**Kick-off: desktop robot arm for teaching labs**

Robotics labs and small workshops keep asking us for an arm that lifts a real load at full stretch, yet can be carried to another bench by one person. We will offer a six-axis desktop robot arm with a two-finger gripper. We build each one to order for a single customer, about 50 a year, so there is no money for tooling that only large runs repay.

What it has to do:

- **Payload:** 1.8 kg, held level at full stretch, for a few hours of use a day.
- **Reach:** at least 750 mm from the shoulder axis to the fingertips.
- **Mass:** 2.6 kg, without the power supply.
- **Speed:** a quarter turn of any loaded joint within 25 s. Students watch it work, so slow is acceptable.
- **Range:** the base turns at least 150° each way, the tool rolls at least 130° each way.
- **Gripper:** takes objects up to 65 mm wide and presses with 30 N a finger.
- **Power:** 12 V and at most 240 W. One stop switch must cut all drives.
- **Bench:** the base covers no more than 250 x 250 mm. Customers' benches have either two M8 threads 168 mm apart or four M5 threads on 102 x 62 mm; it must fit both.
- **Computer:** some customers add a single-board computer with fixing holes on 58 x 49 mm. The base must carry it.
- **Surroundings:** indoors, dry, 15 to 30 °C.
- **Cost:** no more than €1,500 to make, parts and labour together.

Processes and suppliers are open. Please come back with a layout, the load on every joint, and a plain statement of any target that you can't reach.

# The design

## What 1.8 kg at full stretch asks of each joint

I want the held object itself, and not only the fingertips, beyond 750 mm. Links of 290, 193 and 142 mm and a hand of 209 mm give 834 mm to the fingertips and 794 mm to the middle of the fingers. The payload weighs 17.7 N. The totals include my estimate of the arm's own weight.

| Joint | Lever | Payload alone | Total needed | Available, steady |
|---|---|---|---|---|
| Shoulder | 794 mm | 14.0 N m | 22 N m | 24.7 N m |
| Elbow | 504 mm | 8.9 N m | 12 N m | 24.7 N m |
| First wrist pitch | 311 mm | 5.5 N m | 6.9 N m | 7.4 N m |
| Roll, hand bent square | 169 mm | 3.0 N m | 3.3 N m | 6.1 N m |
| Second wrist pitch | 169 mm | 3.0 N m | 3.4 N m | 7.4 N m |

The base axis is upright and lifts nothing. It gets the shoulder's drive, and its bearings carry the 22 N m as tipping.

## One small servo, seven times

A 12 V serial-bus servo weighs about 55 g, includes driver and encoder, and stalls at 2.94 N m. For hours of use I count on a third, 0.98 N m. Every joint that lifts therefore needs gearing.

At 70% efficiency the shoulder needs at least 22 / (0.98 x 0.7) = 32 to 1. Speed sets the other limit. A servo at a third of its stall torque turns at about two thirds of 270°/s, and 90° in 25 s is 3.6°/s, so the ratio may be 50 at most. I take 36.

| Choice | Taken | Alternative | Why it loses |
|---|---|---|---|
| Large joints | cycloidal reducer | one spur pair | at 90% efficiency it needs 25 to 1: 11 teeth and 275, so a wheel 275 mm across at module 1 |
| | | bought strain-wave units | I expect three to take most of €1,500 |
| Wrist teeth | module 0.5 | module 1 | 11 and 40 teeth fit, and give 3.2 N m where 6.9 is needed |
| Long links | aluminium extrusion | solid PLA bar, 30 square | a tenth of the stiffness, and heavier |
| Fingers | parallel slides | hinged, 75 mm long | each tilts about 25° at 65 mm |
| Leads | one for each servo | one chain | seven stalled servos draw 18.9 A through a 3 A plug |

## Thirty-six to one inside a 100 mm drum

One reducer design serves base, shoulder and elbow. Thirty-six printed pins on an 82 mm circle surround two discs of 35 lobes, set half a turn apart on a shaft with 0.95 mm of throw. The carrier is fixed and the ring turns, so the drum is also the arm's joint.

Six posts on a 20 mm radius hold the discs. At the shoulder each disc passes 11 N m, and the most loaded roller takes 4 x 11 / (6 x 0.020) = 367 N. That would dent a 3 x 10 x 4 ball bearing. A polymer bush on an 8 mm post sees 367 / (8 x 5.6) = 8 MPa and is rated for 80. The posts are hard-anodised aluminium because the bushes run on them.

Two 50 x 62 x 6 bearings, 21 mm between centres, carry tipping. At the base that is 22 / 0.021 = 1,050 N on each.

## A wrist gear that fits a 50 mm ear

Each pitch servo lies in its block below the pivot and drives 11 teeth into 92. The wheel is 46.7 mm across, inside the ear. The roll uses 76 teeth.

The pinion's pitch diameter is 5.5 mm, so 0.98 N m puts 356 N on a tooth. With a 10 mm face that is 356 / (10 x 0.5) = 71 MPa before any tooth-form factor, too much for PLA. Pinions and wheels are case-hardened steel. To save mass the wheels have a 1.6 mm web and a 1.4 mm rim under the teeth. A bronze cage holds each pinion at both ends, so the tooth force stays off the servo's output bearing.

## Stiff links, light ends

The upper arm is 202 mm of 30 x 30 extrusion, about 166 g. Its section modulus is near 1,850 mm³, so 22 N m gives 12 MPa. Its rear slot carries the leads.

In the gripper a 12-tooth pinion sits directly on the servo and moves two opposed racks: 0.98 / 0.009 / 2 = 54 N a rack. PTFE strips above and below the rail take the fingers' tipping moment. I expect about 37 N at the jaw after friction. To hold 1.8 kg by friction alone, the jaws then need a coefficient of 17.7 / (2 x 37) = 0.24. Bare PLA may fall short of that on smooth objects, so a grip test has to show whether the fingers need rubber pads, which the model lacks.

## Leads past turning joints

Neither the base nor the roll turns endlessly, so slip rings aren't needed. The leads cross the base joint in a free loop behind the column, pass shoulder and elbow near their axes, and go through hollow hubs in the wrist. At the roll they lie in an open turn. A board on the base gives each servo its own plug and 3 A fuse, behind a 20 A main fuse.

## How fifty a year are made

There are 31 plastic shapes. Moulds for them can't be repaid at this volume, so they are printed. The cost target decides this, the single servo type and our own reducers.

| Pieces | Material | Process | What it asks of the shape |
|---|---|---|---|
| Base, column, drums, wrist bodies, gripper | PLA | filament printing | loads along the layers where the shape allows; bearing seats left for milling |
| Discs, carriers, split shaft | PLA, solid | filament printing, milled seats | each piece flat on one face |
| Two profiles | aluminium 6063-T6 | sawn, anodised | a stock section |
| 18 carrier posts | aluminium 7075-T6 | turned, hard anodised | round, with one collar |
| Three pinions, three wheels | 16MnCr5 | turned, hobbed, case-hardened | teeth open at both ends for the hob |
| Three spline sleeves | 42CrMo4 | turned, broached | each spline reached from its own end |
| Three pinion cages | phosphor bronze | turned, milled | all bores from one side |
| Bus board | FR4 | circuit board | four fixing holes |

Bought: seven servos, 34 ball bearings, 18 bushes, PTFE strips, inserts, screws, dowels, hammer nuts, a grommet, a slot cover strip, leads and a 20 A adapter with a latching stop switch in its lead.

## Building it, and getting back in

1. Stack the base reducer on its servo mount, screw the column on from below, lower the whole into the base housing and screw it through the plate.
2. Build the shoulder reducer on the column and close its lid. Add the upper profile, elbow housing, elbow reducer and forearm.
3. In each wrist drive, put cage, pinion and sleeve in first. The spline then places the servo, and its screws are tightened last, in 2.8 mm holes for 2.2 mm screws.
4. Join the forks, drawing the leads through, and snap their covers on. Mount the gripper last.

A hole in each wrist block lets a rod push the pitch servo out. The shoulder's lead unplugs at the back of the column, so its flexing length can be changed from outside.

## Check against the brief

| Target | Verdict |
|---|---|
| 1.8 kg at full stretch | to be tested; the first wrist pitch has only 7% in hand, the shoulder 11%, and the locks named below use up part of both; for hours of use a day, creep of the printed sockets and wear of the lobes have still to be worked out |
| Reach 750 mm | met, 834 mm |
| Mass 2.6 kg | missed; I estimate 2.99 kg. The excess is as much as all seven servos weigh, 7 x 55 = 385 g, so I need your answer before release: may the arm weigh 2.99 kg plus the locks named below, which one person can still carry? |
| Quarter turn in 25 s | to be tested; 12 s unloaded, about 18 s at rated torque |
| Base 150°, roll 130° each way | met, 170° and 150° |
| Objects to 65 mm | met, 77 mm |
| 30 N a finger | to be tested; 54 N at the rack before friction |
| 12 V, 240 W | met; all seven stalled take 227 W |
| One stop switch | met, in the adapter's lead; but a safe stop is missed, as the loaded arm then sinks |
| 250 x 250 mm | met, 220 x 210 mm |
| Both bench patterns, computer | met; with a computer fitted, the M5 bolt beside it needs a low head |
| 15 to 30 °C | to be tested; the controller lowers the load before a servo reaches 55 °C, where PLA softens. At 0.98 N m its winding gives off (1/3)² x 12 x 2.7 = 3.6 W, so the time a load can be held must be calculated; if it is too short, the wrist blocks need vents like the column's |
| €1,500 | not costed; printing, our own reducers and one servo type serve it, but the five locks add to the bill; parts and labour must be added up before release |

Trade-offs I accept, except the first and the last:

- There are no brakes. The arm must be parked or supported before power goes off, and the stop switch lets it sink. It could come down on a student's hand, so a safe stop is missed: before release all five joints in the load table need locks that close when the power goes and can be released without it to free a trapped hand, light enough for the 7% in hand at the first wrist pitch and the 11% at the shoulder, and within the 13 W left of 240. The model still lacks these five locks. Their type, their place and their release by hand have to be worked out. On the servo's side of the gearing a lock must hold 22 / 36 = 0.61 N m at the shoulder and 6.9 x 11 / 92 = 0.83 N m at the first wrist pitch, besides what the locks' own weight adds. A test must also show that the gripper keeps hold of 1.8 kg without power.
- The encoders sit before the gearing. After each power-up the large joints are jogged to index marks, within 5°.
- Printed lobes have 0.1 mm of play at a lever of at most 34 mm. At the shoulder alone that is at least ±2.4 mm at the fingertips.
- A full stall would overload the printed sockets and teeth, so the controller stops the arm at 1.3 A in any joint's servo. The wrist servos also store a torque limit of their own; those of base, shoulder and elbow still need one. At these three, 1.3 A lets through 2.94 x 1.3 / 2.7 x 36 x 0.7 = 36 N m, and the strength of sockets and lobes at that load is an open sum.

design.py (build123d, millimetres) builds the pieces and their assembly, and ends with product, the parts list, where each made piece names the folder of its shop programs. Its other words: bodies: what moves as one, the first standing still; joins: how the copies of a body hold; joints: a tree, each at 0 in the pose drawn; stops: copies that meet at the end of a range; couples: gears, screws, belts and cables; cables: drawn only; order: each copy with the way it comes from, and how far; show: about six seconds of the product at work; stands: false if it is held, hung or bolted down; mounted: what a wall, door or bench holds; carries: the load of its use; yearly: how many are made in a year; spec: the ratings, loads, sizes and flows of such a product; drives: what moves each axis; tools: tool points with their payload. Part 1 of 3:

FILE: design.py
"""Printed six-axis servo arm with three cycloidal reducers, two forked wrist modules and a parallel gripper."""

from functools import cache
from math import acos, atan2, cos, degrees, hypot, pi, radians, sin, sqrt, tan

from build123d import *


# ---------------------------------------------------------------- links and pose
SHOULDER_Z = 151  # bench to J2
UPPER_ARM = 290  # J2 to J3
FOREARM = 193  # J3 to J4
WRIST = 142  # J4 to J6
ARM_OFFSET = 22  # the upper arm runs this far behind J1, forearm and wrist as far before it
PLATE_TURN = -68  # the plate's long edge against the arm's plane
POSE = {"J1": -PLATE_TURN, "J2": 29, "J3": -80.5, "J4": 45.7, "J5": 0, "J6": 17.2}  # from the arm standing straight up, in line with the plate
SWING = {"J1": 170, "J2": 90, "J3": 130, "J4": 90, "J5": 150, "J6": 90}  # each way

# ---------------------------------------------------------------- fits and fasteners
PLAY = 0.2  # a side, where printed pieces push together
PRESS = 0.06  # on the diameter, at the seats and journals of printed pieces, which are milled to size; shoulders keep each bearing in
REAMED_PRESS, TURNED_PRESS = 0.03, 0.01  # on the diameter: dowels and posts in finished holes, bearings on turned hubs
RUNNING, SLIP = 0.05, 0.02  # on the diameter, between machined faces
LEAD = 0.4  # lead-in of seats, pockets and spigots
LEDGE = 0.3  # what prints over air
SKIN, RIB, SCREW_RIB, POCKET_ROUND, SMALLEST_CELL = 2.4, 2.4, 10, 1.5, 60  # what pockets leave, and their least area
THIN_SKIN = 1.8  # four beads, where a wall is lightly loaded
M3, M3_CORE, M3_HOLE, M3_HEAD, M5_HOLE, M5_HEAD = 3, 2.5, 3.4, 6.2, 5.4, 10
M3_COARSE, M3_COUNTERBORE = 3.6, 6.5  # ISO 273 coarse, for screws that stand far apart, and DIN 974
PILOT_D, PILOT_H = 6.8, 1.6  # round an insert, where a joint takes shear
INSERT_D, INSERT_L, INSERT_HOLE = 4, 6, 7.5  # M3 heat-set insert and the depth of its hole
SHORT_INSERT_L = 4
DOWEL_D, DOWEL_L, DOWEL_SLIP, DOWEL_VENT = 3, 10, 3.2, 2.2  # each dowel ends against a step
PIN_SLOT = 0.8
SMALL_TAP_HOLE, SMALL_TAP_HEAD, SMALL_TAP_PILOT, SMALL_TAP_GRIP = 2.5, 4.8, 1.7, 2.4  # 2.2 tapping screw
TAP_HOLE, TAP_PILOT = 3.2, 2.4  # 2.9 tapping screw
MAIN_BEARING = (50, 62, 6)  # 6710
WRIST_BEARING = (20, 27, 4)  # 6704
ROLL_BEARING = (25, 32, 4)  # 6705
CAM_BEARING = (15, 24, 5)  # 6802
GUIDE_BEARING = (15, 21, 4)  # 6702
RACK_BEARING = (3, 10, 4)  # 623
ROLLER = (8, 10, 12)  # polymer plain bush, ISO 3547
MAIN_JOURNAL, WRIST_JOURNAL, CAM_JOURNAL, GUIDE_JOURNAL = (size[0] + PRESS for size in (MAIN_BEARING, WRIST_BEARING, CAM_BEARING, GUIDE_BEARING))
MAIN_SEAT, WRIST_SEAT, ROLL_SEAT, CAM_SEAT = (size[1] - PRESS for size in (MAIN_BEARING, WRIST_BEARING, ROLL_BEARING, CAM_BEARING))
LEAD_D = 1.4  # thickness of the three-core bus lead
MARK_W, MARK_DEPTH, MARK_L = 1, 0.6, 6  # index marks, in line when the arm stands straight up

# ---------------------------------------------------------------- STS3215 bus servo: disc face at z = 0, tail toward -x
SERVO_NOSE, SERVO_TAIL, SERVO_W = 10.1, 35.1, 24.7
SERVO_TOP, SERVO_BACK = 4.5, 35  # below the disc's face
SERVO_HOLES = [(x, y) for x in (-8.3, -29) for y in (-10.25, 10.25)]
SERVO_SOCKETS = [(-15, 5.6), (-15, -5.6)]
SERVO_STALL, SERVO_RATED, SERVO_SPEED = 2.94, 0.98, 270  # N m, N m, degrees a second
HORN_D, HORN_T, HORN_R = 20, 4, 7
DOGS = [(-HORN_R, 0), (HORN_R, 0)]  # two screw heads on the disc carry the torque
FLANGE_D, FLANGE_T, DOG_W, DOG_H = 20.4, 4, 5.6, 3.2  # what sits on the disc
HORN_HOLE, HORN_SCREW_SEAT = 21.4, 8
SERRATIONS, SERRATION_D, SERRATION_L, SHAFT_COLLAR = 25, (5.4, 5.9), 3.4, 0.2  # the 25T servo spline, where no disc is fitted
SERVO_SHAFT_D, SERVO_SHAFT_Z = 9, -10.5
SERVO_FLOAT_HOLE = 2.8  # for its screws, where the spline places the servo
PLUG_T, PLUG_W, PLUG_L, SOCKET_DEPTH = 4, 10, 6.5, 6  # 2.5 mm pitch, three poles
PLUG_WAY, PLUG_WINDOW = 11, 24  # a hole that a plug passes, and a window to a servo's sockets
INLINE_W, INLINE_T, INLINE_L, INLINE_RIM = 12, 6, 12, 1  # a socket for the same plug, on a lead

# ---------------------------------------------------------------- cycloidal reducer: z = 0 where the carrier stands on the servo mount
DRUM_D = 100
RING_PINS, RING_R, PIN_D = 36, 41, 4.5  # 35 lobes, 36 to 1
THROW, LOBE_PLAY = 0.95, 0.1  # leaves the rollers 0.05 in their holes
DISC_T, DISC_HOLE, DISC_GAP = 5.6, 12, 0.4
DISC_WINDOW, DISC_WINDOW_R = 10, 29  # lighten it
BOLT_R, BOLTS = 20, 6
DRUM_GAP, REAR_Z, MID_Z, LID_Z, FACE_Z = 0.6, 3, 17, 24, 33
DISC_Z = MID_Z - DISC_GAP / 2 - DISC_T
CARRIER_Z = DISC_Z - DISC_GAP  # the rear carrier's inner face; the front one's lies as far beyond the middle
COLLAR_D, COLLAR_T = 17, 0.8
JOURNAL_Z = DISC_Z - COLLAR_T - CAM_BEARING[2]
MAIN_SHOULDER, MAIN_LIP, CAM_LIP = 53.4, 60, 21.4
CARRIER_FACE, BOLT_SEAT, CAP_Z = 32.5, 29, 30
STUD_D, STUD_BORE, STUD_COLLAR_D, STUD_COLLAR_T = ROLLER[0] - SLIP, M3_HOLE, 10, 1  # the six posts that join mount and carriers
STUD_SINK, STUD_TOP = 2, 27.2  # in the mount, and in the front carrier
STUD_SEAT = ROLLER[0] + RUNNING  # in both, with room for all six posts to go in at once
SHAFT_DOWELS, SHAFT_DOWEL_Z, SHAFT_DOWEL_L = [(0, -4.4), (0, 4.4)], 4, 24
SHAFT_DOWEL_HOLE = DOWEL_D - 0.02  # a lighter press, for the coupler's thin wall
HORN_Z = -2.5
MOUNT_D, MOUNT_H, MOUNT_PILOT, MOUNT_R, MOUNT_SEAT, MOUNT_INSERT_Z = 84, 19, 2, 37, -13, -8.5
LID_R, LID_SEAT, LID_GROOVE, LID_DOWEL_TURN = 45, 30, (76, 79), 135
LID_DOWELS = [(LID_R * cos(radians(LID_DOWEL_TURN)), side * LID_R * sin(radians(LID_DOWEL_TURN))) for side in (-1, 1)]
SKIRT_Z, SKIRT_BORE = -16, 95
RING_POCKETS = (33.5, 47)  # radii, in drums and lids
BASE_SCREW_SEAT = 5
REDUCER_EFFICIENCY, GEAR_EFFICIENCY = 0.7, 0.9

# ---------------------------------------------------------------- profiles (30 x 30, slot 8) and their sockets
PROFILE, PROFILE_CORNER, PROFILE_BORE, CORNER_HOLE, CORNER_HOLE_AT = 30, 2, 6.8, 4.2, 11.6
SLOT_W, SLOT_LIP, SLOT_ROOM, SLOT_SIDE, SLOT_DEPTH = 8.2, 2.1, 16.5, 5.6, 9.6
SOCKET_W, SOCKET_END, SOCKET_FLOOR, SOCKET_SCREW, SOCKET_FLANK = 40, 70, 44, 60, 50
SOCKET_BORE = PROFILE + 2 * PLAY  # room for the scatter of extrusion and print
TONGUE_H, TONGUE_NOSE = 4.6, 2  # in the profile's free slots
ELBOW_H, ELBOW_BACK, ELBOW_BOSS, ELBOW_WEB = 43, 40, 9, 4
STRIP_Z, STRIP_L, STRIP_T = 116, 100, 0.8  # covers the leads in the rear slot

# ---------------------------------------------------------------- base plate (its own x along the long edge), housing and column
PLATE_L, PLATE_W, PLATE_T, PLATE_SHIFT = 220, 210, 16, 30
SCALLOP_R, SCALLOP_OUT, PLATE_CORNER = 66, 10, 7
RECESS_L, RECESS_W, RECESS_RIM, FLOOR_Z = 180, 150, 5, 12
CLAMP_HOLES, CLAMP_D = [(45, -84), (45, 84)], 9
BENCH_HOLES, BENCH_D = [(x, y) for x in (-51, 51) for y in (-31, 31)], 5.4
TIE_HOLES, TIE_D = [(113, -28), (113, 28)], 3
BUS_SEAT, BUS_PITCH, PC_SEAT, PC_PITCH = (53.5, 56.5), (37, 28), (81, -25), (49, 58)  # the larger one is a Raspberry Pi's
POST_D, POST_H, RIDGE_W, RIDGE_H = 6, 4, 1.2, 1
BOARD_X, BOARD_W, BOARD_T, BOARD_HOLE, BOARD_CORNER = (-21.5, 38.5), 34, 2, 2.4, 2  # about its seat's centre
HOUSING_Z, J1_Z, HOUSING_ROOM = 10, 47, 62
WELL_Z, WELL_R, DUCT_W, DUCT_END, PLATE_SCREW_SEAT = 2, 20, 12, 70, 4
PLATE_RING_R, PLATE_SPOKES, PLATE_BOSS, PLATE_SKIN = 86, 12, 3.5, 2  # ribs under the plate
COLUMN_BACK, COLUMN_WEB, COLUMN_POCKET, COLUMN_VENTS = 1, 11, 7, (-16, 16, 35)
COLUMN_ARCH_Z = FACE_Z + 1.5  # the back's underside, where it spans the base reducer
COLUMN_CELL_R, COLUMN_CELL = (46, 40.6), COLUMN_WEB - MOUNT_PILOT - SKIN  # pockets between the shoulder's inserts, above and below its axis, and their depth
EYE_D, EYE_W, EYE_H, EYE_T, EYE_SLIT = 10, 17, 14, 7, 2  # the leads' strain reliefs
PLATE_EYE, COLUMN_EYE_Z, COLUMN_PORT_X = (-12, 64), 90, -35
BUS_PORTS = [(-17 + 6.1 * k, 5) for k in range(7)]  # on the board, one for each servo

# ---------------------------------------------------------------- wrist: origin on the pivot, z along the link, +y the geared side
EAR_R, EAR_IN, EAR_OUT, EAR_BOSS_D, EAR_BOSS_Y = 25, 19, 28, 32, 16.2
BLOCK_H, BLOCK_TOP, BLOCK_ROUND, BLOCK_GAP, TAPER_Z = 41, -1, 5, 12.5, -24
FORE_BLOCK_H, FORE_POCKET_Z, FORE_SCREW_Z = 80, -47, -71
SIDE_HOLE, SIDE_HOLE_D = (-19, -22), 4.5
END_HOLE, END_HOLE_DEPTH = (-18, -31), 6
MODULE, GRIP_MODULE, BACKLASH, SHIFT, GRIP_SHIFT = 0.5, 1.5, 0.1, 0.35, 0.3  # backlash and shifts in modules
PINION_TEETH, WHEEL_TEETH, ROLL_TEETH, GRIP_TEETH = 11, 92, 76, 12
PINION_X = (SERVO_TAIL - SERVO_NOSE) / 2
PINION_Z = -sqrt((MODULE * (PINION_TEETH + WHEEL_TEETH) / 2) ** 2 - PINION_X ** 2)
CAGE_D, CAGE_L, CAGE_BORE, CAGE_ROOM, CAGE_WALL, CAGE_FLAT, STUB_BORE = 12, 21.6, 9, 8, 2.1, 2.1, 3  # carries the pinion at both ends
CAGE_FLANGE, CAGE_FLANGE_T, CAGE_KEY = 14, 1, 6.2  # the servo's case keeps it in, and a flat turns its window to the wheel
SLEEVE_D, SLEEVE_L, SLEEVE_MOUTH, SLEEVE_SPLINE, SLEEVE_FLOOR = CAGE_BORE - RUNNING, 8.2, 6.2, 3.8, 4.2  # from the servo's collar
END_FLOAT = 0.1  # of pinion and sleeve in their cage
STUB_D, STUB_END = STUB_BORE - RUNNING, CAGE_L - SHAFT_COLLAR - END_FLOAT
PINION_END, CAGE_SEAT = STUB_END - CAGE_WALL, CAGE_D - PRESS
WHEEL_RIM, WHEEL_WEB, WHEEL_ROUND, HUB_WALL = 1.4, 1.6, 0.6, 1  # of the steel wheels: under the teeth, the web, the corner between them, and under the bearings
WHEEL_POCKET, ROLL_POCKET = (MODULE * (teeth - 2.5 - 2 * SHIFT) - 2 * WHEEL_RIM for teeth in (WHEEL_TEETH, ROLL_TEETH))
HUB_JOURNAL, HUB_BORE, WHEEL_FLOOR, WHEEL_BOSS = WRIST_BEARING[0] + TURNED_PRESS, WRIST_BEARING[0] - 2 * HUB_WALL, 24, 20
HUB_END, HUB_SCREW_SEAT = 3.5, 35.5  # the hub's tapped end, and where the heads of its screws lie in the link
PEG_HOLE, PEG_R, PEG_L, WEB_HOLES = 8, 16, 2.2, 8  # four pegs carry the wheel's torque into its link, and the holes between them lighten it
PEG_D = PEG_HOLE - PLAY / 2
GEAR_FLOOR, GEAR_Y, GEAR_ROOM, SHROUD_R, SHROUD_GAP, RELIEF_END = 21, WHEEL_FLOOR - WHEEL_WEB, 23.7, 24.9, 0.4, 10
PART_Y = 13  # where cheek and block meet, and the servo's top lies
WHEEL_END, SHROUD_Y = PART_Y + SHAFT_COLLAR + PINION_END, PART_Y + CAGE_L
CHEEK_SCREWS, CHEEK_SEAT = [(-18.5, -5.6), (18.5, -5.6)], 17.6
WRIST_SHOULDER, WRIST_LIP, HUB_Y, PLUG_ROOM_Y, PLUG_ROOM_X = 22.4, 25.2, 15, -24, (4 - PLUG_WAY, 4)
OVAL_PITCH, OVAL_IN, OVAL_OUT = 60, 31, 40
OVAL_SCREWS, OVAL_SPOT, OVAL_PORT_Z = [(-9, 65), (9, 65), (0, 55.5)], 1.6, 42.4
OVAL_POCKET, OVAL_POCKET_END, FAR_POCKET, NEAR_POCKET, COVER_NOTCH = 24, 49.5, 27.5, 14, 6
KEY_W, KEY_L, KEY_H, KEY_Z = 10, 20, 4.4, 69.6
COVER_R, COVER_H, COVER_ROUND, COVER_WALL, COVER_SKIRT = 17, 8, 7, 1.6, 3
BARB, BARB_L, BARB_Z, BARB_LAND = 0.7, 20, 1.4, 0.4
HEAD_IN, HEAD_OUT, HEAD_EAR_Z, TAB_X = 17, 28.6, 75, 34
ROLL_TOP, ROLL_PLATE, ROLL_FLARE_Z, ROLL_TAB_W, TAB_HOLE_X = 99.5, 9, 82, 25, 28.6
ROLL_SPAN, ROLL_BOSS, ROLL_ROOM = 10, 38.6, 39.6  # between the two bearings, round them, and round the wheel
ROLL_JOURNAL, ROLL_SHOULDER, ROLL_LIP = ROLL_BEARING[0] + TURNED_PRESS, 27.4, 30.2
ROLL_SCREW_R, ROLL_THREAD, ROLL_DOWEL_L, ROLL_DOWEL_DEPTH, ROLL_GEAR_W, ROLL_GEAR_GAP = 9, 5, 8, 4, 9, 0.9
ROLL_WELL, ROLL_WELL_Z = ROLL_BEARING[0] - 2 * HUB_WALL, WRIST - BLOCK_H - ROLL_THREAD  # where the leads' slack lies
GROMMET_BORE, GROMMET_L, GROMMET_HEAD, GROMMET_HEAD_T, GROMMET_SLIT = 8, ROLL_THREAD, 13.5, 1.2, 0.4  # lines the hub's bore
ROLL_RECESS, ROLL_RECESS_H, ROLL_GROOVE = 24.2, 2.2, 9  # for screw heads and leads, under the servo
ROLL_X = MODULE * (PINION_TEETH + ROLL_TEETH) / 2
ROLL_FOOT = ROLL_TOP - ROLL_SPAN - ROLL_BEARING[2]
ROLL_GEAR_Z = ROLL_FOOT - 0.5 - ROLL_GEAR_W
TRAY_Z = ROLL_GEAR_Z - ROLL_GEAR_GAP - SLEEVE_L
TRAY_X, TRAY_W, TRAY_POST_X = (-11, 34), 29, 20.2
TRAY_SCREWS = [(TAB_HOLE_X, side * 10.25) for side in (-1, 1)]

# ---------------------------------------------------------------- gripper: in the second fork's coordinates, fingers slide along y
GRIP_Z, GRIP_PLATE, GRIP_TAB_W = 91.4, 7.4, 34
GRIP_SCREWS, GRIP_DOWELS, GRIP_DOWEL_Z = [(x, y) for x in (-13, 13) for y in (-22.5, 22.5)], [(5.5, -22.5), (-5.5, 22.5)], 85
CROSS_T, CROSS_X, CROSS_Y, CROSS_FILLET, CROSS_HOLES = 5, 37, 22, 24, [(-33.5, 4.7), (33.5, -4.7)]
RAIL_W, RAIL_Z, RAIL_T, FRAME_TOP = 24, 120.4, 5, 134
POST_IN, POST_OUT, POST_KNEE, POST_FOOT, CAP_NOSE, CAP_TOP = 77, 91.5, 109.5, 83, 17, 135
BRIDGE_W, BRIDGE_IN, BRIDGE_OUT, BRIDGE_Z, BRIDGE_PILOT = 15, 38.5, 50.5, 127, 8
FRAME_SCREWS = [(x, y) for x in (-6.3, 6.3) for y in (-85, 85)]
BRIDGE_SCREWS = [(x, 0) for x in (-44.5, 44.5)]
CARRIAGE_W, CARRIAGE_IN, CARRIAGE_OUT, CARRIAGE_Z, CARRIAGE_NOTCH, CARRIAGE_ROOM = 91, 23.5, 62.5, 114, 38, 70
NOTCH_ROUND, SEAM_H, SEAM_DEPTH, CARRIAGE_CORE = 6, 2, 1.2, 31
GUIDE_ROLLERS = [(side * (RAIL_W + GUIDE_BEARING[1] + 0.3) / 2, y) for side in (-1, 1) for y in (32, 54)]
GUIDE_Z = RAIL_Z + RAIL_T - 2 * PLAY  # the shoulder of their posts
GLIDE_W, GLIDE_L, GLIDE_T, GLIDE_SINK, GLIDE_AT = 6, 29, 1.5, 1.4, [(-7.5, 39), (7.5, 39)]  # PTFE strips above and below the rail take the grip's moment
FINGER_W, FINGER_IN, FINGER_OUT, TIP_OUT, TIP_Z = 15, 16, 54.5, 39, 209
HOLLOW_Z, HOLLOW_DEPTH, TENON_Y, TENON_H = (144, 194), 6.5, (26, 52), 1.4
FINGER_SCREWS, FINGER_SEAT, FINGER_CORE, FINGER_CORE_Z = [(0, 31), (0, 47)], 129, (35, 43), 144
FINGER_RIB = [(35.5, 149), (28.5, TIP_Z)]  # along its hollow
RACK_Z, RACK_TOP, RACK_BACK, RACK_Y, RACK_SINK, RACK_NOSE = 103.6, 113, 18, (-32, 51), 1, 1.5
RACK_ROLLERS = [(side * (RACK_BACK + RACK_BEARING[1] / 2 + PLAY / 2), 0) for side in (-1, 1)]  # behind each mesh
RACK_ROLLER_Z, RACK_POST_D, RACK_POST_TOP = 105.8, 9, 6.6
RACK_SCREWS, PAD_Y, PAD_Z = [(13, 33), (13, 43)], (28, 48), 108  # the rack is notched over a pad on its carriage
STROKE = [-FINGER_IN, POST_IN - FINGER_OUT]  # of each finger: shut, and open against the rail's end
GRIP_R = GRIP_MODULE * GRIP_TEETH / 2
RACK_LINE = GRIP_R + GRIP_SHIFT * GRIP_MODULE
GRIP_HORN_Z = GRIP_Z - GRIP_PLATE + SERVO_TOP

# ================================================================ features that the pieces share
AXES = {"x": (Plane.YZ, 1), "y": (Plane.XZ, -1), "z": (Plane.XY, 1)}
CENTRE = [(0, 0)]
STANDING = (Align.CENTER, Align.CENTER, Align.MIN)
CUT = Mode.SUBTRACT


def across(axis, at):
    """The sketch plane square to an axis; it is drawn in the other two coordinates."""
    plane, way = AXES[axis]
    return plane.offset(way * at)


def starts(axis, a, b, at):
    """Planes at the points of across(axis, a) that look toward b."""
    plane = across(axis, a)
    return [Plane(plane.from_local_coords(p), plane.x_dir, across(axis, b).origin - plane.origin) for p in at]


def circle_of(radius, count, first=0):
    return [(radius * cos(radians(first + k * 360 / count)), radius * sin(radians(first + k * 360 / count))) for k in range(count)]


def grid_of(centre, pitch):
    return [(centre[0] + i * pitch[0] / 2, centre[1] + j * pitch[1] / 2) for i in (-1, 1) for j in (-1, 1)]


def boss(d, a, b, at=CENTRE, axis="z", lead=0):
    """A round boss from a to its tip at b."""
    with Locations(*starts(axis, a, b, at)):
        Cylinder(d / 2, abs(b - a) - lead, align=STANDING)
        if lead:
            with Locations((0, 0, abs(b - a) - lead)):
                Cone(d / 2, d / 2 - lead, lead, align=STANDING)


def hole(d, a, b, at=CENTRE, axis="z", lead=0):
    """A round hole from its mouth at a to b."""
    with Locations(*starts(axis, a, b, at)):
        Cylinder(d / 2, abs(b - a), align=STANDING, mode=CUT)
        if lead:
            Cone(d / 2 + lead, d / 2, lead, align=STANDING, mode=CUT)


def drilled(d, a, b, at):
    """A blind hole down from a to b, and the drill's point under it."""
    hole(d, a, b, at)
    with Locations(*starts("z", b, b - 1, at)):
        Cone(d / 2, 0, 0.3 * d, align=STANDING, mode=CUT)


def lip(seat, d, z, way, axis="z"):
    """The lip behind a bearing seat that is printed mouth down: a narrow ledge at z, then a cone down to d."""
    wide = seat / 2 - LEDGE
    with Locations(*starts(axis, z, z + way, CENTRE)):
        Cone(wide, d / 2, wide - d / 2, align=STANDING, mode=CUT)


def block(xs, ys, zs, mode=Mode.ADD):
    with Locations((sum(xs) / 2, sum(ys) / 2, sum(zs) / 2)):
        Box(*(abs(b - a) for a, b in (xs, ys, zs)), mode=mode)


def both(size):
    return -size / 2, size / 2


def pull(sketch, axis, a, b, mode=Mode.ADD):
    """Extrudes a flat sketch along an axis from a to b."""
    extrude(across(axis, a) * sketch, amount=abs(b - a), dir=(across(axis, b).origin - across(axis, a).origin).normalized(), mode=mode)


def mouth(width, height, a, b, at=(0, 0), axis="z"):
    """A rectangular pocket from its chamfered mouth at a to b."""
    plane = starts(axis, a, b, [at])[0]
    with BuildSketch(plane) as pocket:
        Rectangle(width, height)
    extrude(pocket.sketch, amount=abs(b - a), mode=CUT)
    with BuildSketch(plane) as lead_in:
        Rectangle(width + 4 * LEAD, height + 4 * LEAD)
    extrude(lead_in.sketch, amount=2 * LEAD, taper=45, mode=CUT)


def hole_and_slot(d, a, b, at, lead=0):
    """For two dowels or pilots, from a up to b: a round hole places the piece, and a slot in line with it keeps the piece from turning."""
    (x0, y0), (x1, y1) = at
    turn = degrees(atan2(y1 - y0, x1 - x0))
    hole(d, a, b, [(x0, y0)], lead=lead)
    with BuildSketch(across("z", a)) as slot:
        with Locations((x1, y1)):
            SlotCenterToCenter(PIN_SLOT, d, rotation=turn)
    extrude(slot.sketch, amount=b - a, mode=CUT)
    if lead:
        with BuildSketch(across("z", a)) as lead_in:
            with Locations((x1, y1)):
                SlotCenterToCenter(PIN_SLOT, d + 2 * lead, rotation=turn)
        extrude(lead_in.sketch, amount=2 * lead, taper=45, mode=CUT)


def insert_holes(a, way, at, axis="z"):
    hole(INSERT_D, a, a + way * INSERT_HOLE, at, axis)


def screw_holes(top, seat, end, at, axis="z", head=M3_HEAD, shank=M3_HOLE):
    hole(head, top, seat, at, axis)
    hole(shank, seat, end, at, axis)


@cache
def outline(*points):
    with BuildSketch() as flat:
        with BuildLine():
            Polyline(*points, close=True)
        make_face()
    return flat.sketch


@cache
def hexagons(flats, *at):
    with BuildSketch() as flat:
        with Locations(*at):
            RegularPolygon(flats / 2, 6, major_radius=False)
    return flat.sketch


@cache
def sectors(inner, outer, rib, count, first=0):
    """A ring of pockets between radial ribs."""
    with BuildSketch() as flat:
        Circle(outer)
        Circle(inner, mode=CUT)
        with PolarLocations(outer / 2 + 1, count, first):
            Rectangle(outer, rib, mode=CUT)
    return flat.sketch


@cache
def base_joint_cells(inner, outer, corner=0):
    """Pockets between the six screws and the two dowels that join base drum and column."""
    with BuildSketch() as flat:
        add(sectors(inner, outer, SCREW_RIB, 6))
        with Locations(*LID_DOWELS):
            Circle(0.75 * SCREW_RIB, mode=CUT)
        if corner:
            fillet(flat.vertices(), corner)
    return Sketch([cell for cell in flat.faces() if cell.area > SMALLEST_CELL])


@cache
def oval(radius):
    with BuildSketch() as flat:
        with Locations((0, OVAL_PITCH / 2)):
            SlotCenterToCenter(OVAL_PITCH, 2 * radius, rotation=90)
    return flat.sketch


@cache
def gear(teeth, shift=0.0, grow=0.0, module=MODULE):
    """Involute teeth, 20 degrees, the first on +x; grow makes the outline of a pocket for them."""
    pitch = module * teeth / 2
    base, tip, root = pitch * cos(radians(20)), pitch + module * (1 + shift) + grow, pitch - module * (1.25 - shift) + grow
    involute = lambda r: tan(acos(min(base / r, 1))) - acos(min(base / r, 1))
    half = lambda r: (module * (pi / 2 + 2 * shift * tan(radians(20)) - BACKLASH) + 2 * grow) / (2 * pitch) + involute(pitch) - involute(r)
    foot = max(base, root)
    flank = [(r, half(r)) for r in (foot, 0.6 * foot + 0.4 * tip, tip)]
    tooth = [[(r, -a) for r, a in flank], [(tip, a) for a in (-half(tip), 0, half(tip))], flank, [(root, a) for a in (half(root), pi / teeth, 2 * pi / teeth - half(root))]]
    tooth += [[(root, side * half(root)), (base, side * half(base))] for side in (-1, 1) if root < base]
    runs = [[(r * cos(2 * pi * k / teeth + a), r * sin(2 * pi * k / teeth + a)) for r, a in run] for k in range(teeth) for run in tooth]
    with BuildSketch() as flat:
        make_face([Edge.make_three_point_arc(*run) if len(run) == 3 else Edge.make_line(*run) for run in runs])
    return flat.sketch


def tip_diameter(teeth, shift):
    return MODULE * (teeth + 2 + 2 * shift)


def hobbed(teeth, shift, a, b):
    """Teeth from a to b on a chamfered blank."""
    boss(tip_diameter(teeth, shift) + PLAY, a, b)
    chamfer(edges().filter_by(GeomType.CIRCLE), LEAD + PLAY / 2)
    pull(gear(teeth, shift), "z", a, b, Mode.INTERSECT)


def wheel_pocket(d, a, b):
    """Inside a wheel's rim, from a to its web at b; the corner is round for the quench."""
    hole(d, a, b, lead=LEAD)
    fillet([edge for edge in edges().filter_by(GeomType.CIRCLE).filter_by_position(Axis.Z, b - SLIP, b + SLIP) if abs(2 * edge.radius - d) < SLIP], WHEEL_ROUND)


@cache
def cage_flange(play=0.0):
    with BuildSketch() as flat:
        Circle(CAGE_FLANGE / 2 + play)
        split(bisect_by=Plane.YZ.offset(-CAGE_KEY - play))
    return flat.sketch


def cage_seat(case, end, at, toward, axis="z"):
    """From a servo's case outward, for a pinion that lies toward that angle from its wheel."""
    pull(Pos(at) * Rot(0, 0, toward) * cage_flange(PLAY / 2), axis, case, case + CAGE_FLANGE_T, CUT)
    hole(CAGE_SEAT, case + CAGE_FLANGE_T, end, [at], axis, LEDGE)


def index_mark(turn, z):
    """A notch in a drum's side, from z up."""
    with Locations(Rot(0, 0, turn)):
        block((DRUM_D / 2 - MARK_DEPTH, DRUM_D / 2 + 1), both(MARK_W), (z, z + MARK_L), CUT)


def serration(play=0.0):
    """Corners of the servo's spline."""
    roots, tips = (circle_of((d - play) / 2, SERRATIONS, first) for d, first in zip(SERRATION_D, (0, 180 / SERRATIONS)))
    return [corner for pair in zip(roots, tips) for corner in pair]


def horn_flange(z, top):
    """The flange that sits on a servo disc at z, notched for its two drive screws."""
    boss(FLANGE_D, z, top)
    hole(DOG_W, z, z + DOG_H, DOGS)
    for x, _ in DOGS:
        block((x, 2 * x), both(DOG_W), (z, z + DOG_H), CUT)


# ================================================================ base and column
def scalloped(length, width, radius, corner=0):
    with BuildSketch() as flat:
        with Locations((PLATE_SHIFT, 0)):
            Rectangle(length, width)
            with GridLocations(PLATE_L + 2 * SCALLOP_OUT, PLATE_W + 2 * SCALLOP_OUT, 2, 2):
                Circle(radius, mode=CUT)
        if corner:
            fillet(flat.vertices(), corner)
    return flat.sketch


def eye(x, y, z, slit):
    """An eye along x; the leads drop in through its slit and are held to it by a cable tie."""
    with BuildSketch(Plane((x, y, z), slit, (1, 0, 0))) as face:
        RectangleRounded(EYE_H, EYE_W, 1.5)
        Circle(EYE_D / 2, mode=CUT)
        Rectangle(EYE_D, EYE_SLIT, align=(Align.MIN, Align.CENTER), mode=CUT)
    extrude(face.sketch, amount=EYE_T / 2, both=True)


def plate_cells(rim=False):
    """Pockets under the plate, or under its rim only: between spokes and a ring, inside its wall, and clear of holes and duct."""
    with BuildSketch() as cells:
        add(scalloped(PLATE_L - 2 * SKIN, PLATE_W - 2 * SKIN, SCALLOP_R + SKIN, PLATE_CORNER - SKIN))
        with BuildSketch(mode=CUT):
            RegularPolygon(PLATE_RING_R + RIB, PLATE_SPOKES, major_radius=False)
            RegularPolygon(PLATE_RING_R, PLATE_SPOKES, major_radius=False, mode=CUT)
        RegularPolygon(DRUM_D / 2 + SKIN, PLATE_SPOKES, major_radius=False, mode=CUT)
        with PolarLocations(PLATE_L / 2, PLATE_SPOKES):
            Rectangle(PLATE_L, RIB, mode=CUT)
        for d, at in ((CLAMP_D, CLAMP_HOLES), (BENCH_D, BENCH_HOLES)):
            with Locations(*at):
                Rectangle(d + 2 * PLATE_BOSS, d + 2 * PLATE_BOSS, mode=CUT)
        with Locations((0, DUCT_END / 2)):
            Rectangle(DUCT_W + 2 * SKIN, DUCT_END + 2 * SKIN, mode=CUT)
        if rim:
            with Locations((PLATE_SHIFT, 0)):
                Rectangle(RECESS_L + 2 * SKIN, RECESS_W + 2 * SKIN, mode=CUT)
    return Sketch([cell for cell in cells.faces() if cell.area > SMALLEST_CELL])


def make_base_plate():
    with BuildPart() as plate:
        pull(scalloped(PLATE_L, PLATE_W, SCALLOP_R, PLATE_CORNER), "z", 0, PLATE_T)
        chamfer(plate.edges().group_by(Axis.Z)[0], LEAD)
        pull(scalloped(RECESS_L, RECESS_W, SCALLOP_R + RECESS_RIM), "z", FLOOR_Z, PLATE_T, CUT)
        pull(plate_cells(), "z", 0, FLOOR_Z - PLATE_SKIN, CUT)  # ribbed underside
        pull(plate_cells(rim=True), "z", 0, PLATE_T - PLATE_SKIN, CUT)
        for centre, pitch in ((BUS_SEAT, BUS_PITCH), (PC_SEAT, PC_PITCH)):  # board seats: four posts and a ridge between them
            with BuildSketch(across("z", FLOOR_Z)):
                with Locations(centre):
                    Rectangle(pitch[0] + RIDGE_W, pitch[1] + RIDGE_W)
                    Rectangle(pitch[0] - RIDGE_W, pitch[1] - RIDGE_W, mode=CUT)
            extrude(amount=RIDGE_H)
            boss(POST_D, FLOOR_Z, FLOOR_Z + POST_H, grid_of(centre, pitch))
            hole(SMALL_TAP_PILOT, FLOOR_Z + POST_H, FLOOR_Z - 1.5, grid_of(centre, pitch))
        hole(CLAMP_D, PLATE_T, 0, CLAMP_HOLES)
        hole(BENCH_D, FLOOR_Z, 0, BENCH_HOLES)
        hole(TIE_D, FLOOR_Z, 0, TIE_HOLES)
        hole(DRUM_D + 2 * PLAY, FLOOR_Z, HOUSING_Z, lead=LEAD)  # the housing's pilot
        pull(sectors(WELL_R, SKIRT_BORE / 2, SCREW_RIB + 2, 6), "z", WELL_Z, HOUSING_Z, CUT)  # cored between the housing's ribs
        block(both(SERVO_W + 1), (-SERVO_NOSE - 1, SERVO_TAIL + 1), (WELL_Z, HOUSING_Z), CUT)  # well for the base servo and its plugs
        block(both(DUCT_W), (0, DUCT_END), (WELL_Z, FLOOR_Z), CUT)  # the leads' way out
        block(both(PLUG_WINDOW), (0, PLUG_WINDOW), (0, WELL_Z), CUT)  # window to its sockets
        eye(*PLATE_EYE, FLOOR_Z + EYE_D / 2 + LEAD, (0, 0, 1))
        screw_holes(0, PLATE_SCREW_SEAT, HOUSING_Z, circle_of(MOUNT_R, 6))
    return plate.part


def make_base_housing():
    with BuildPart() as housing:
        boss(DRUM_D, J1_Z, HOUSING_Z, lead=LEAD)
        hole(MOUNT_D + 2 * PLAY, J1_Z, J1_Z - MOUNT_H, lead=2 * LEAD)
        hole(HOUSING_ROOM, J1_Z, HOUSING_Z)
        pull(sectors(HOUSING_ROOM / 2 - 1, SKIRT_BORE / 2, SCREW_RIB - 2, 6), "z", HOUSING_Z, J1_Z, CUT)  # six ribs carry the servo mount
        block(both(SERVO_W + 1), (0, SERVO_TAIL + 1), (HOUSING_Z, J1_Z), CUT)
        hole(M3_HOLE, J1_Z, HOUSING_Z, circle_of(MOUNT_R, 6))
        index_mark(90, J1_Z - MARK_L)
    return housing.part


def front_bearing_seat():
    hole(MAIN_SEAT, LID_Z, LID_Z + MAIN_BEARING[2], lead=LEAD)
    hole(MAIN_LIP, LID_Z, FACE_Z)


def dome(radius, z):
    with BuildSketch() as half:
        with BuildLine():
            Polyline((0, z + radius), (0, FACE_Z), (radius, FACE_Z), (radius, z))
            CenterArc((0, z), radius, 0, 90)
        make_face()
    return Plane.XZ * half.sketch


def make_column():
    """Half-round column with its dome; its round foot is the base reducer's lid."""
    z = SHOULDER_Z - J1_Z
    with BuildPart() as column:
        revolve(dome(DRUM_D / 2, z), Axis.Z)
        split(bisect_by=across("y", COLUMN_BACK))
        with BuildPart(mode=CUT) as room:  # it leaves the flat back, which carries the shoulder
            revolve(dome(DRUM_D / 2 - THIN_SKIN, z), Axis.Z)
            split(bisect_by=across("y", COLUMN_BACK - COLUMN_WEB))
            fillet(room.faces().sort_by(Axis.Y)[-1].edges().sort_by(Axis.Z)[1:], POCKET_ROUND)
        with BuildPart():
            boss(DRUM_D, LID_Z, FACE_Z)
            front_bearing_seat()
            lip(MAIN_SEAT, MAIN_LIP, LID_Z + MAIN_BEARING[2], 1)
            pull(base_joint_cells(*RING_POCKETS, POCKET_ROUND), "z", LID_Z, FACE_Z - SKIN, CUT)
            insert_holes(LID_Z, 1, circle_of(LID_R, 6))
            hole_and_slot(DOWEL_SLIP, LID_Z, LID_Z + DOWEL_L / 2 + PLAY, LID_DOWELS, LEAD)
        hole(MAIN_LIP, FACE_Z, COLUMN_ARCH_Z)  # running room over the shaft's screw and the front carrier
        with BuildSketch() as pockets:  # inside the back, under the shoulder's ring
            with Locations((0, (COLUMN_ARCH_Z + z) / 2 - 5)):
                Rectangle(2 * COLUMN_CELL_R[0], z - COLUMN_ARCH_Z - 14)
                with GridLocations(DRUM_D / 2, 0, 2, 1):
                    Rectangle(2 * RIB, z, mode=CUT)
            with Locations((0, z)):
                Circle(MOUNT_D / 2 + 1, mode=CUT)
            fillet(pockets.vertices(), POCKET_ROUND)
        pull(pockets.sketch, "y", COLUMN_BACK - COLUMN_WEB, COLUMN_BACK - COLUMN_WEB + COLUMN_POCKET, CUT)
        above, below = (sectors(HOUSING_ROOM / 2 + RIB, outer, SCREW_RIB, 6).faces().sort_by(Axis.Y) for outer in COLUMN_CELL_R)
        with BuildSketch() as cells:  # and in that ring, but for the servo's slot
            with Locations((0, z)):
                add(above[3:] + below[1:3])
            fillet(cells.vertices(), POCKET_ROUND)
        pull(cells.sketch, "y", COLUMN_BACK - COLUMN_WEB, COLUMN_BACK - COLUMN_WEB + COLUMN_CELL, CUT)
        hole(MOUNT_D + 2 * PLAY, COLUMN_BACK, COLUMN_BACK - MOUNT_PILOT, [(0, z)], "y", LEAD)
        hole(HOUSING_ROOM, COLUMN_BACK, COLUMN_BACK - COLUMN_WEB, [(0, z)], "y")
        block(both(SERVO_W + 1), (COLUMN_BACK - COLUMN_WEB, COLUMN_BACK), (z - SERVO_TAIL - 1, z), CUT)
        insert_holes(COLUMN_BACK - MOUNT_PILOT, -1, [(x, z + h) for x, h in circle_of(MOUNT_R, 6)], "y")
        hole(DUCT_W, COLUMN_BACK, COLUMN_BACK - COLUMN_WEB, [(x, COLUMN_EYE_Z - J1_Z) for x in COLUMN_VENTS], "y", LEAD)  # for the shoulder servo's heat
        mouth(INLINE_W - PRESS, INLINE_T - PRESS, COLUMN_BACK, COLUMN_BACK - COLUMN_WEB, (COLUMN_PORT_X, COLUMN_EYE_Z - J1_Z), "y")  # for the socket of its lead
        block((DRUM_D / 2 - MARK_DEPTH, DRUM_D / 2 + 1), (COLUMN_BACK - MARK_L, COLUMN_BACK), (z - MARK_W / 2, z + MARK_W / 2), CUT)  # the shoulder's index mark
        eye(0, COLUMN_BACK + EYE_D / 2 + LEAD, COLUMN_EYE_Z - J1_Z, (0, 1, 0))
    return column.part


# ================================================================ cycloidal reducer
def servo_mount():
    """What the three mounts share: the servo's pocket, the rear bearing's shoulder, and a pilot and an insert for each carrier post."""
    top, posts = HORN_Z - SERVO_TOP, circle_of(BOLT_R, BOLTS)
    boss(MOUNT_D, 0, -MOUNT_H, lead=LEAD)
    boss(MAIN_SHOULDER, 0, REAR_Z)
    hole(MAIN_BEARING[0] + 2 * PLAY, REAR_Z, 0, lead=LEAD)
    mouth(SERVO_NOSE + SERVO_TAIL + 0.6, SERVO_W + 0.6, -MOUNT_H, top, (-PINION_X, 0))
    hole(HORN_HOLE, 0, top)
    hole(HORN_HOLE + 2, 0, top + SMALL_TAP_GRIP)
    screw_holes(0, top + SMALL_TAP_GRIP, top, SERVO_HOLES, head=SMALL_TAP_HEAD, shank=SMALL_TAP_HOLE)
    hole(STUD_SEAT, 0, -STUD_SINK, posts, lead=LEAD)
    insert_holes(0, -1, posts)
    with BuildSketch() as middle:
        Circle(MAIN_SHOULDER / 2 - 1.5)
    for pockets, a, b in ((sectors(MAIN_SHOULDER / 2 + 0.5, MOUNT_D / 2 - 2, SCREW_RIB, 6, 30), 0, SKIN - MOUNT_H), (middle.sketch, -MOUNT_H, -INSERT_HOLE - 1.5)):
        with BuildSketch() as beside_servo:
            add(pockets)
            with Locations((SERVO_NOSE + SKIN, 0)):
                Rectangle(DRUM_D, SERVO_W + 7, align=(Align.MAX, Align.CENTER), mode=CUT)
        pull(beside_servo.sketch, "z", a, b, CUT)


def make_servo_mount():
    with BuildPart() as mount:
        servo_mount()
        screw_holes(0, MOUNT_SEAT, -MOUNT_H, circle_of(MOUNT_R, 6, 30))
    return mount.part


def make_base_mount():
    """Screwed from below; its inserts are set from above, so that the screws draw them onto a shoulder."""
    screws = circle_of(MOUNT_R, 6, 30)
    with BuildPart() as mount:
        servo_mount()
        screw_holes(0, MOUNT_INSERT_Z, -MOUNT_H, screws)
        hole(INSERT_D, MOUNT_INSERT_Z, MOUNT_INSERT_Z - INSERT_L, screws)
    return mount.part


def shaft_bearing_seat(z, way, end):
    """In a carrier, from the side that faces the discs."""
    depth = CARRIER_Z - JOURNAL_Z
    hole(CAM_SEAT, z, z + way * depth, lead=LEAD)
    hole(CAM_LIP, z, end)
    lip(CAM_SEAT, CAM_LIP, z + way * depth, way)


def make_rear_carrier():
    posts = circle_of(BOLT_R, BOLTS)
    with BuildPart() as carrier:
        boss(MAIN_SHOULDER, REAR_Z + MAIN_BEARING[2], CARRIER_Z)
        boss(MAIN_JOURNAL, CARRIER_Z, 0, lead=LEAD)
        shaft_bearing_seat(CARRIER_Z, -1, 0)
        hole(STUD_COLLAR_D + PLAY, CARRIER_Z, CARRIER_Z - STUD_COLLAR_T, posts)
        hole(STUD_D - REAMED_PRESS, CARRIER_Z - STUD_COLLAR_T, 0, posts, lead=LEDGE)
    return carrier.part


def make_front_carrier():
    z, posts = 2 * MID_Z - CARRIER_Z, circle_of(BOLT_R, BOLTS)
    with BuildPart() as carrier:
        boss(MAIN_SHOULDER, z, LID_Z)
        boss(MAIN_JOURNAL, z, CARRIER_FACE, lead=LEAD)
        shaft_bearing_seat(z, 1, CARRIER_FACE)
        hole(STUD_SEAT, z, STUD_TOP, posts, lead=LEDGE)
        screw_holes(CARRIER_FACE, BOLT_SEAT, z, posts)
    return carrier.part


def lobe_point(turn):
    """The disc's edge: the path of a ring pin's centre, less the pin's radius and the play."""
    x, y = RING_R * cos(turn) - THROW * cos(RING_PINS * turn), RING_R * sin(turn) - THROW * sin(RING_PINS * turn)
    nx, ny = RING_R * cos(turn) - THROW * RING_PINS * cos(RING_PINS * turn), RING_R * sin(turn) - THROW * RING_PINS * sin(RING_PINS * turn)
    back = (PIN_D / 2 + LOBE_PLAY) / hypot(nx, ny)
    return x - back * nx, y - back * ny


def make_cycloid_disc():
    lobes = RING_PINS - 1
    arcs = [(-0.08, 0, 0.08), (0.08, 0.16, 0.24), (0.24, 0.5, 0.76), (0.76, 0.84, 0.92)]  # trough, flank, crest and flank, in parts of a lobe
    with BuildPart() as disc:
        with BuildSketch():
            make_face([Edge.make_three_point_arc(*[lobe_point(2 * pi * (k + f) / lobes) for f in arc]) for k in range(lobes) for arc in arcs])
            with PolarLocations(BOLT_R, BOLTS):
                Circle(DISC_HOLE / 2, mode=CUT)
            with PolarLocations(DISC_WINDOW_R, BOLTS, 180 / BOLTS):
                Circle(DISC_WINDOW / 2, mode=CUT)
        extrude(amount=DISC_T)
        hole(CAM_SEAT, 0, CAM_BEARING[2], lead=LEAD)
        hole(CAM_LIP, 0, DISC_T)
    return disc.part


def make_carrier_post():
    """Hard-anodised aluminium: a roller's axle, and a pillar between the carriers. Its collar clamps the rear one to the mount."""
    with BuildPart() as post:
        boss(STUD_D, CARRIER_Z, STUD_TOP, lead=LEAD)
        boss(STUD_D, CARRIER_Z, PLAY - STUD_SINK, lead=LEAD)
        boss(STUD_COLLAR_D, CARRIER_Z, CARRIER_Z - STUD_COLLAR_T)
        hole(STUD_BORE, STUD_TOP, -STUD_SINK, lead=LEAD)
    return post.part


def make_shaft_coupler():
    top = JOURNAL_Z + CAM_BEARING[2]
    with BuildPart() as coupler:
        horn_flange(HORN_Z, REAR_Z)
        boss(COLLAR_D, REAR_Z, JOURNAL_Z)
        boss(CAM_JOURNAL, JOURNAL_Z, top, lead=LEAD)
        hole(M3_HOLE, top, HORN_Z)
        hole(SHAFT_DOWEL_HOLE, top, SHAFT_DOWEL_Z, SHAFT_DOWELS)
    return coupler.part

def make_eccentric():
    top = COLLAR_T + MID_Z - DISC_Z
    with BuildPart() as eccentric:
        boss(COLLAR_D, 0, COLLAR_T, [(THROW / 2, 0)])
        boss(CAM_JOURNAL, COLLAR_T, top, [(THROW, 0)], lead=LEAD)
        hole(M3_HOLE, top, 0)
        hole(DOWEL_D + SLIP, top, 0, SHAFT_DOWELS)
    return eccentric.part


def make_shaft_cap():
    z = 2 * MID_Z - JOURNAL_Z
    with BuildPart() as cap:
        boss(COLLAR_D, z, CAP_Z)
        boss(CAM_JOURNAL, z, z - CAM_BEARING[2], lead=LEAD)
        hole(M3_HOLE, CAP_Z, z - CAM_BEARING[2])
        hole(DOWEL_D + SLIP, z - CAM_BEARING[2], CAP_Z, SHAFT_DOWELS, lead=LEDGE)
    return cap.part


def pin_ring(pockets):
    """The inside of a drum: ring of pins, rear bearing seat, pockets in its floor, and the lid's two dowel holes."""
    floor = REAR_Z + MAIN_BEARING[2]
    with BuildSketch() as room:
        Circle(RING_R)
        with PolarLocations(RING_R, RING_PINS):
            Circle(PIN_D / 2, mode=CUT)
    pull(room.sketch, "z", floor, LID_Z, CUT)
    hole(2 * RING_R - PIN_D - 1, LID_Z, floor, lead=1.5)
    hole(MAIN_SEAT, floor, REAR_Z, lead=LEAD)
    hole(MAIN_LIP, REAR_Z, DRUM_GAP)
    pull(pockets, "z", DRUM_GAP, floor - SKIN, CUT)
    hole(DOWEL_D - REAMED_PRESS, LID_Z, LID_Z - DOWEL_L / 2, LID_DOWELS)


def make_base_drum():
    with BuildPart() as drum:
        boss(DRUM_D, LID_Z, DRUM_GAP, lead=LEAD)
        pin_ring(sectors(*RING_POCKETS, SCREW_RIB, 6))
        pull(base_joint_cells(RING_R + SKIN, DRUM_D / 2 - SKIN), "z", LID_Z, REAR_Z + MAIN_BEARING[2], CUT)
        screw_holes(DRUM_GAP, BASE_SCREW_SEAT, LID_Z, circle_of(LID_R, 6), shank=M3_COARSE)
        index_mark(90, DRUM_GAP)
    return drum.part


def socket_drum(z):
    """A drum from z up with a socket for the profile along +x, its flanks hollowed into the drum."""
    radius, half = DRUM_D / 2, SOCKET_W / 2
    reach, far = hypot(SOCKET_END, half), radius + SOCKET_FLANK
    angle = atan2(half, SOCKET_END) + acos((reach ** 2 + far ** 2 - SOCKET_FLANK ** 2) / (2 * reach * far))
    with BuildSketch() as side:
        with BuildLine():
            upper = RadiusArc((SOCKET_END, half), (radius * cos(angle), radius * sin(angle)), SOCKET_FLANK)
            lower = RadiusArc((SOCKET_END, -half), (radius * cos(angle), -radius * sin(angle)), -SOCKET_FLANK)
            ThreePointArc(upper @ 1, (-radius, 0), lower @ 1)
            Line(lower @ 0, upper @ 0)
        make_face()
    pull(side.sketch, "z", z, z + SOCKET_W)
    mouth(SOCKET_BORE, SOCKET_BORE, SOCKET_END, SOCKET_FLOOR, (0, z + half), "x")
    for way in (-1, 1):
        screw_holes(way * radius, way * half, 0, [(SOCKET_SCREW, z + half)], "y", M5_HEAD, M5_HOLE)


def tongue(z, way, start):
    """From a socket's wall at z into the profile's slot, whose lips then share the bending load."""
    half, end = (SLOT_W - PLAY) / 2, SOCKET_END - 1
    plan = outline((start, -half), (end - TONGUE_NOSE, -half), (end, 1 - half), (end, half - 1), (end - TONGUE_NOSE, half), (start, half))
    pull(plan, "z", z - way * (SOCKET_BORE - PROFILE) / 2, z + way * TONGUE_H)


def make_arm_drum():
    wall = (SOCKET_W - PROFILE) / 2
    with BuildPart() as drum:
        socket_drum(SKIRT_Z)
        tongue(SKIRT_Z + wall, 1, SOCKET_FLOOR)
        tongue(LID_Z - wall, -1, SOCKET_FLOOR)
        hole(SKIRT_BORE, SKIRT_Z, DRUM_GAP, lead=2 * LEAD)
        with BuildSketch() as pockets:  # clear of the socket
            add(sectors(*RING_POCKETS, SCREW_RIB, 6))
            Rectangle(DRUM_D, SOCKET_FLOOR, align=(Align.MIN, Align.CENTER), mode=CUT)
        pin_ring(pockets.sketch)
        insert_holes(LID_Z, -1, circle_of(LID_R, 4))
        index_mark(90, SKIRT_Z)
    return drum.part


def make_drum_lid():
    with BuildPart() as lid:
        boss(DRUM_D, LID_Z, FACE_Z, lead=LEAD)
        front_bearing_seat()
        hole(MAIN_LIP, FACE_Z, LID_Z, lead=1.6)
        with BuildSketch(across("z", FACE_Z)):
            Circle(LID_GROOVE[1] / 2)
            Circle(LID_GROOVE[0] / 2, mode=CUT)
        extrude(amount=-1, mode=CUT)
        pull(sectors(*RING_POCKETS, SCREW_RIB - 1, 8), "z", LID_Z, FACE_Z - 1 - SKIN, CUT)
        screw_holes(FACE_Z, LID_SEAT, LID_Z, circle_of(LID_R, 4))
        hole_and_slot(DOWEL_SLIP, LID_Z, LID_Z + DOWEL_L / 2 + PLAY, LID_DOWELS, LEAD)
        hole(DOWEL_VENT, FACE_Z, LID_Z, LID_DOWELS)
    return lid.part


def make_elbow_housing():
    floor = ELBOW_H - MOUNT_PILOT
    with BuildPart() as housing:
        socket_drum(0)
        tongue((SOCKET_W + PROFILE) / 2, -1, SOCKET_FLOOR)
        boss(DRUM_D, SOCKET_W, ELBOW_H)
        index_mark(-90, ELBOW_H - MARK_L)
        hole(MOUNT_D + 2 * PLAY, ELBOW_H, floor, lead=LEAD)
        with BuildSketch(across("z", ELBOW_H)):  # room for the servo: six bosses on ribs, and a thick back to the socket
            Circle(SKIRT_BORE / 2)
            with PolarLocations(MOUNT_R, 6, 30):
                Circle(ELBOW_BOSS / 2, mode=CUT)
                Rectangle(MOUNT_R, ELBOW_WEB, align=(Align.MIN, Align.CENTER), mode=CUT)
            with Locations((ELBOW_BACK, 0)):
                Rectangle(MOUNT_R, 2 * ELBOW_BACK * tan(radians(30)), align=(Align.MIN, Align.CENTER), mode=CUT)
        extrude(amount=SKIN - ELBOW_H, mode=CUT)
        insert_holes(floor, -1, circle_of(MOUNT_R, 6, 30))
        hole(PLUG_WAY, SOCKET_FLOOR, ELBOW_BACK - 1, [(0, (SOCKET_W - PROFILE + SLOT_DEPTH) / 2)], "x")  # leads come in from the profile's rear slot
        with BuildSketch():  # and leave on the axis, through the window to the servo's sockets
            with Locations((-SERVO_SOCKETS[0][0] / 2, 0)):
                RectangleRounded(PLUG_WINDOW + 2, PLUG_WINDOW, 5)
        extrude(amount=SKIN, mode=CUT)
    return housing.part


# ================================================================ profiles
def profile_section():
    face, neck = PROFILE / 2, SLOT_ROOM / 2 - SLOT_DEPTH + SLOT_SIDE
    half = [(face + 1, SLOT_W / 2), (face - SLOT_LIP, SLOT_W / 2), (face - SLOT_LIP, SLOT_ROOM / 2), (face - SLOT_SIDE, SLOT_ROOM / 2), (face - SLOT_DEPTH, neck)]
    slot = outline(*half, *[(x, -y) for x, y in half[::-1]])
    with BuildSketch() as section:
        RectangleRounded(PROFILE, PROFILE, PROFILE_CORNER)
        with PolarLocations(0, 4):
            add(slot, mode=CUT)
        Circle(PROFILE_BORE / 2, mode=CUT)
        with GridLocations(2 * CORNER_HOLE_AT, 2 * CORNER_HOLE_AT, 2, 2):
            Circle(CORNER_HOLE / 2, mode=CUT)
    return section.sketch


def make_upper_arm_profile():
    with BuildPart() as profile:
        pull(profile_section(), "z", 0, UPPER_ARM - 2 * SOCKET_FLOOR)
    return profile.part


def make_forearm_profile():
    with BuildPart() as profile:
        pull(profile_section(), "z", 0, FOREARM + FORE_POCKET_Z - SOCKET_FLOOR)
    return profile.part


# ================================================================ wrist
def ear(z, end):
    """Round about z, and square from there to end."""
    with BuildSketch() as side:
        with Locations((0, z)):
            Circle(EAR_R)
        with Locations((0, (z + end) / 2)):
            Rectangle(2 * EAR_R, abs(end - z))
        split(bisect_by=Plane((0, end, 0), z_dir=(0, z - end, 0)))
    return side.sketch


def block_section(bottom):
    """A block's section between the ears: two rounded walls with a gap."""
    with BuildSketch() as side:
        with Locations((0, (BLOCK_TOP + bottom) / 2)):
            Rectangle(2 * EAR_R, BLOCK_TOP - bottom)
        fillet(side.vertices().group_by(Axis.Y)[-1], BLOCK_ROUND)
        Rectangle(2 * BLOCK_GAP, -2 * PINION_Z - SERVO_W, mode=CUT)
    return side.sketch


def taper(side):
    """A block's side narrows to the roll flange."""
    points = (EAR_OUT, TAPER_Z), (EAR_R, -BLOCK_H), (EAR_OUT + 1, -BLOCK_H), (EAR_OUT + 1, TAPER_Z)
    pull(outline(*[(side * y, z) for y, z in points]), "x", -EAR_R, EAR_R, CUT)


def wrist_block(height):
    """The body that both wrist blocks share: near ear with its bearing, the servo's tunnel, and the way of its lead."""
    seat = WRIST_BEARING[2] - EAR_OUT
    pull(block_section(-height), "y", -EAR_IN, PART_Y)
    pull(ear(0, -height), "y", -EAR_OUT, -EAR_IN)
    boss(EAR_BOSS_D, -EAR_IN, -EAR_BOSS_Y, axis="y", lead=1.5)
    mouth(SERVO_NOSE + SERVO_TAIL + 0.4, SERVO_W + 0.4, PART_Y, PART_Y + SERVO_TOP - SERVO_BACK - PLAY, (0, PINION_Z), "y")
    block((-9, 5), (PLUG_ROOM_Y, 0), (PINION_Z - SERVO_W / 2 - PLAY, -WRIST_BEARING[1] / 2 - 2), CUT)  # room for the plugs
    block(PLUG_ROOM_X, (PLUG_ROOM_Y, 0), (PINION_Z, 0), CUT)
    hole(WRIST_SEAT, -EAR_OUT, seat, axis="y", lead=LEAD)
    hole(WRIST_LIP, seat, seat + 1, axis="y")
    lip(WRIST_SEAT, WRIST_LIP, seat, 1, "y")
    hole(WRIST_LIP, seat, -EAR_BOSS_Y, axis="y")
    boss(PILOT_D, PART_Y, PART_Y + PILOT_H, CHEEK_SCREWS, "y", LEAD)
    insert_holes(PART_Y + PILOT_H, -1, CHEEK_SCREWS, "y")
    hole(SIDE_HOLE_D, -EAR_OUT, 0, [SIDE_HOLE], "y")  # to push the servo out


def make_forearm_block():
    with BuildPart() as body:
        wrist_block(FORE_BLOCK_H)
        block(both(2 * EAR_R), (PART_Y, EAR_R), (-FORE_BLOCK_H, -BLOCK_H - PLAY))
        mouth(SOCKET_BORE, SOCKET_BORE, -FORE_BLOCK_H, FORE_POCKET_Z)
        for side in (-1, 1):  # cored beside the profile
            for ys in ((SKIN - EAR_OUT, -PROFILE / 2 - SKIN), (PROFILE / 2 + SKIN, EAR_R - SKIN)):
                block((side * SCREW_RIB / 2, side * (EAR_R - SKIN)), ys, (-FORE_BLOCK_H, FORE_POCKET_Z), CUT)
        hole(M5_HOLE, -EAR_OUT, 0, [(0, FORE_SCREW_Z)], "y")
        screw_holes(EAR_R, SOCKET_W / 2, 0, [(0, FORE_SCREW_Z)], "x", M5_HEAD, M5_HOLE)
        block(PLUG_ROOM_X, (PLUG_ROOM_Y, PROFILE / 2 - SLOT_LIP - 2), (FORE_POCKET_Z, 2 - BLOCK_H), CUT)  # the lead crosses from the rear slot
        block(PLUG_ROOM_X, (PLUG_ROOM_Y, -PROFILE / 2), (FORE_POCKET_Z, PINION_Z), CUT)
        for xs in ((SKIN - EAR_R, PLUG_ROOM_X[0] - RIB), (PLUG_ROOM_X[1] + RIB, EAR_R - SKIN)):  # cored under the servo
            block(xs, (PLUG_ROOM_Y, PART_Y), (FORE_POCKET_Z + SKIN, PINION_Z - SERVO_W / 2), CUT)
    return body.part


def make_roll_block():
    foot, floor = ROLL_TOP - WRIST, PINION_Z - SERVO_W / 2 - PLAY
    with BuildPart() as body:
        wrist_block(BLOCK_H)
        taper(-1)
        boss(ROLL_SHOULDER + 1, -BLOCK_H, foot)  # clamps the roll bearings, and centres on the hub
        hole(ROLL_BEARING[0] + PLAY, foot, -BLOCK_H, lead=LEDGE)
        hole(ROLL_RECESS, floor, floor - ROLL_RECESS_H)  # flat seat of the four screws
        hole(M3_HOLE, floor, -BLOCK_H, circle_of(ROLL_SCREW_R, 4, 45))
        hole(DOWEL_D + SLIP, -BLOCK_H, floor, circle_of(ROLL_SCREW_R, 2), lead=LEDGE)
        hole(PLUG_WAY, floor - ROLL_RECESS_H, -BLOCK_H, lead=1)
        block(both(ROLL_GROOVE), (PLUG_ROOM_Y, 0), (floor - ROLL_RECESS_H, floor), CUT)  # the leads pass under the servo
        hole(M3, -EAR_R, END_HOLE_DEPTH - EAR_R, [END_HOLE], "x")
    return body.part
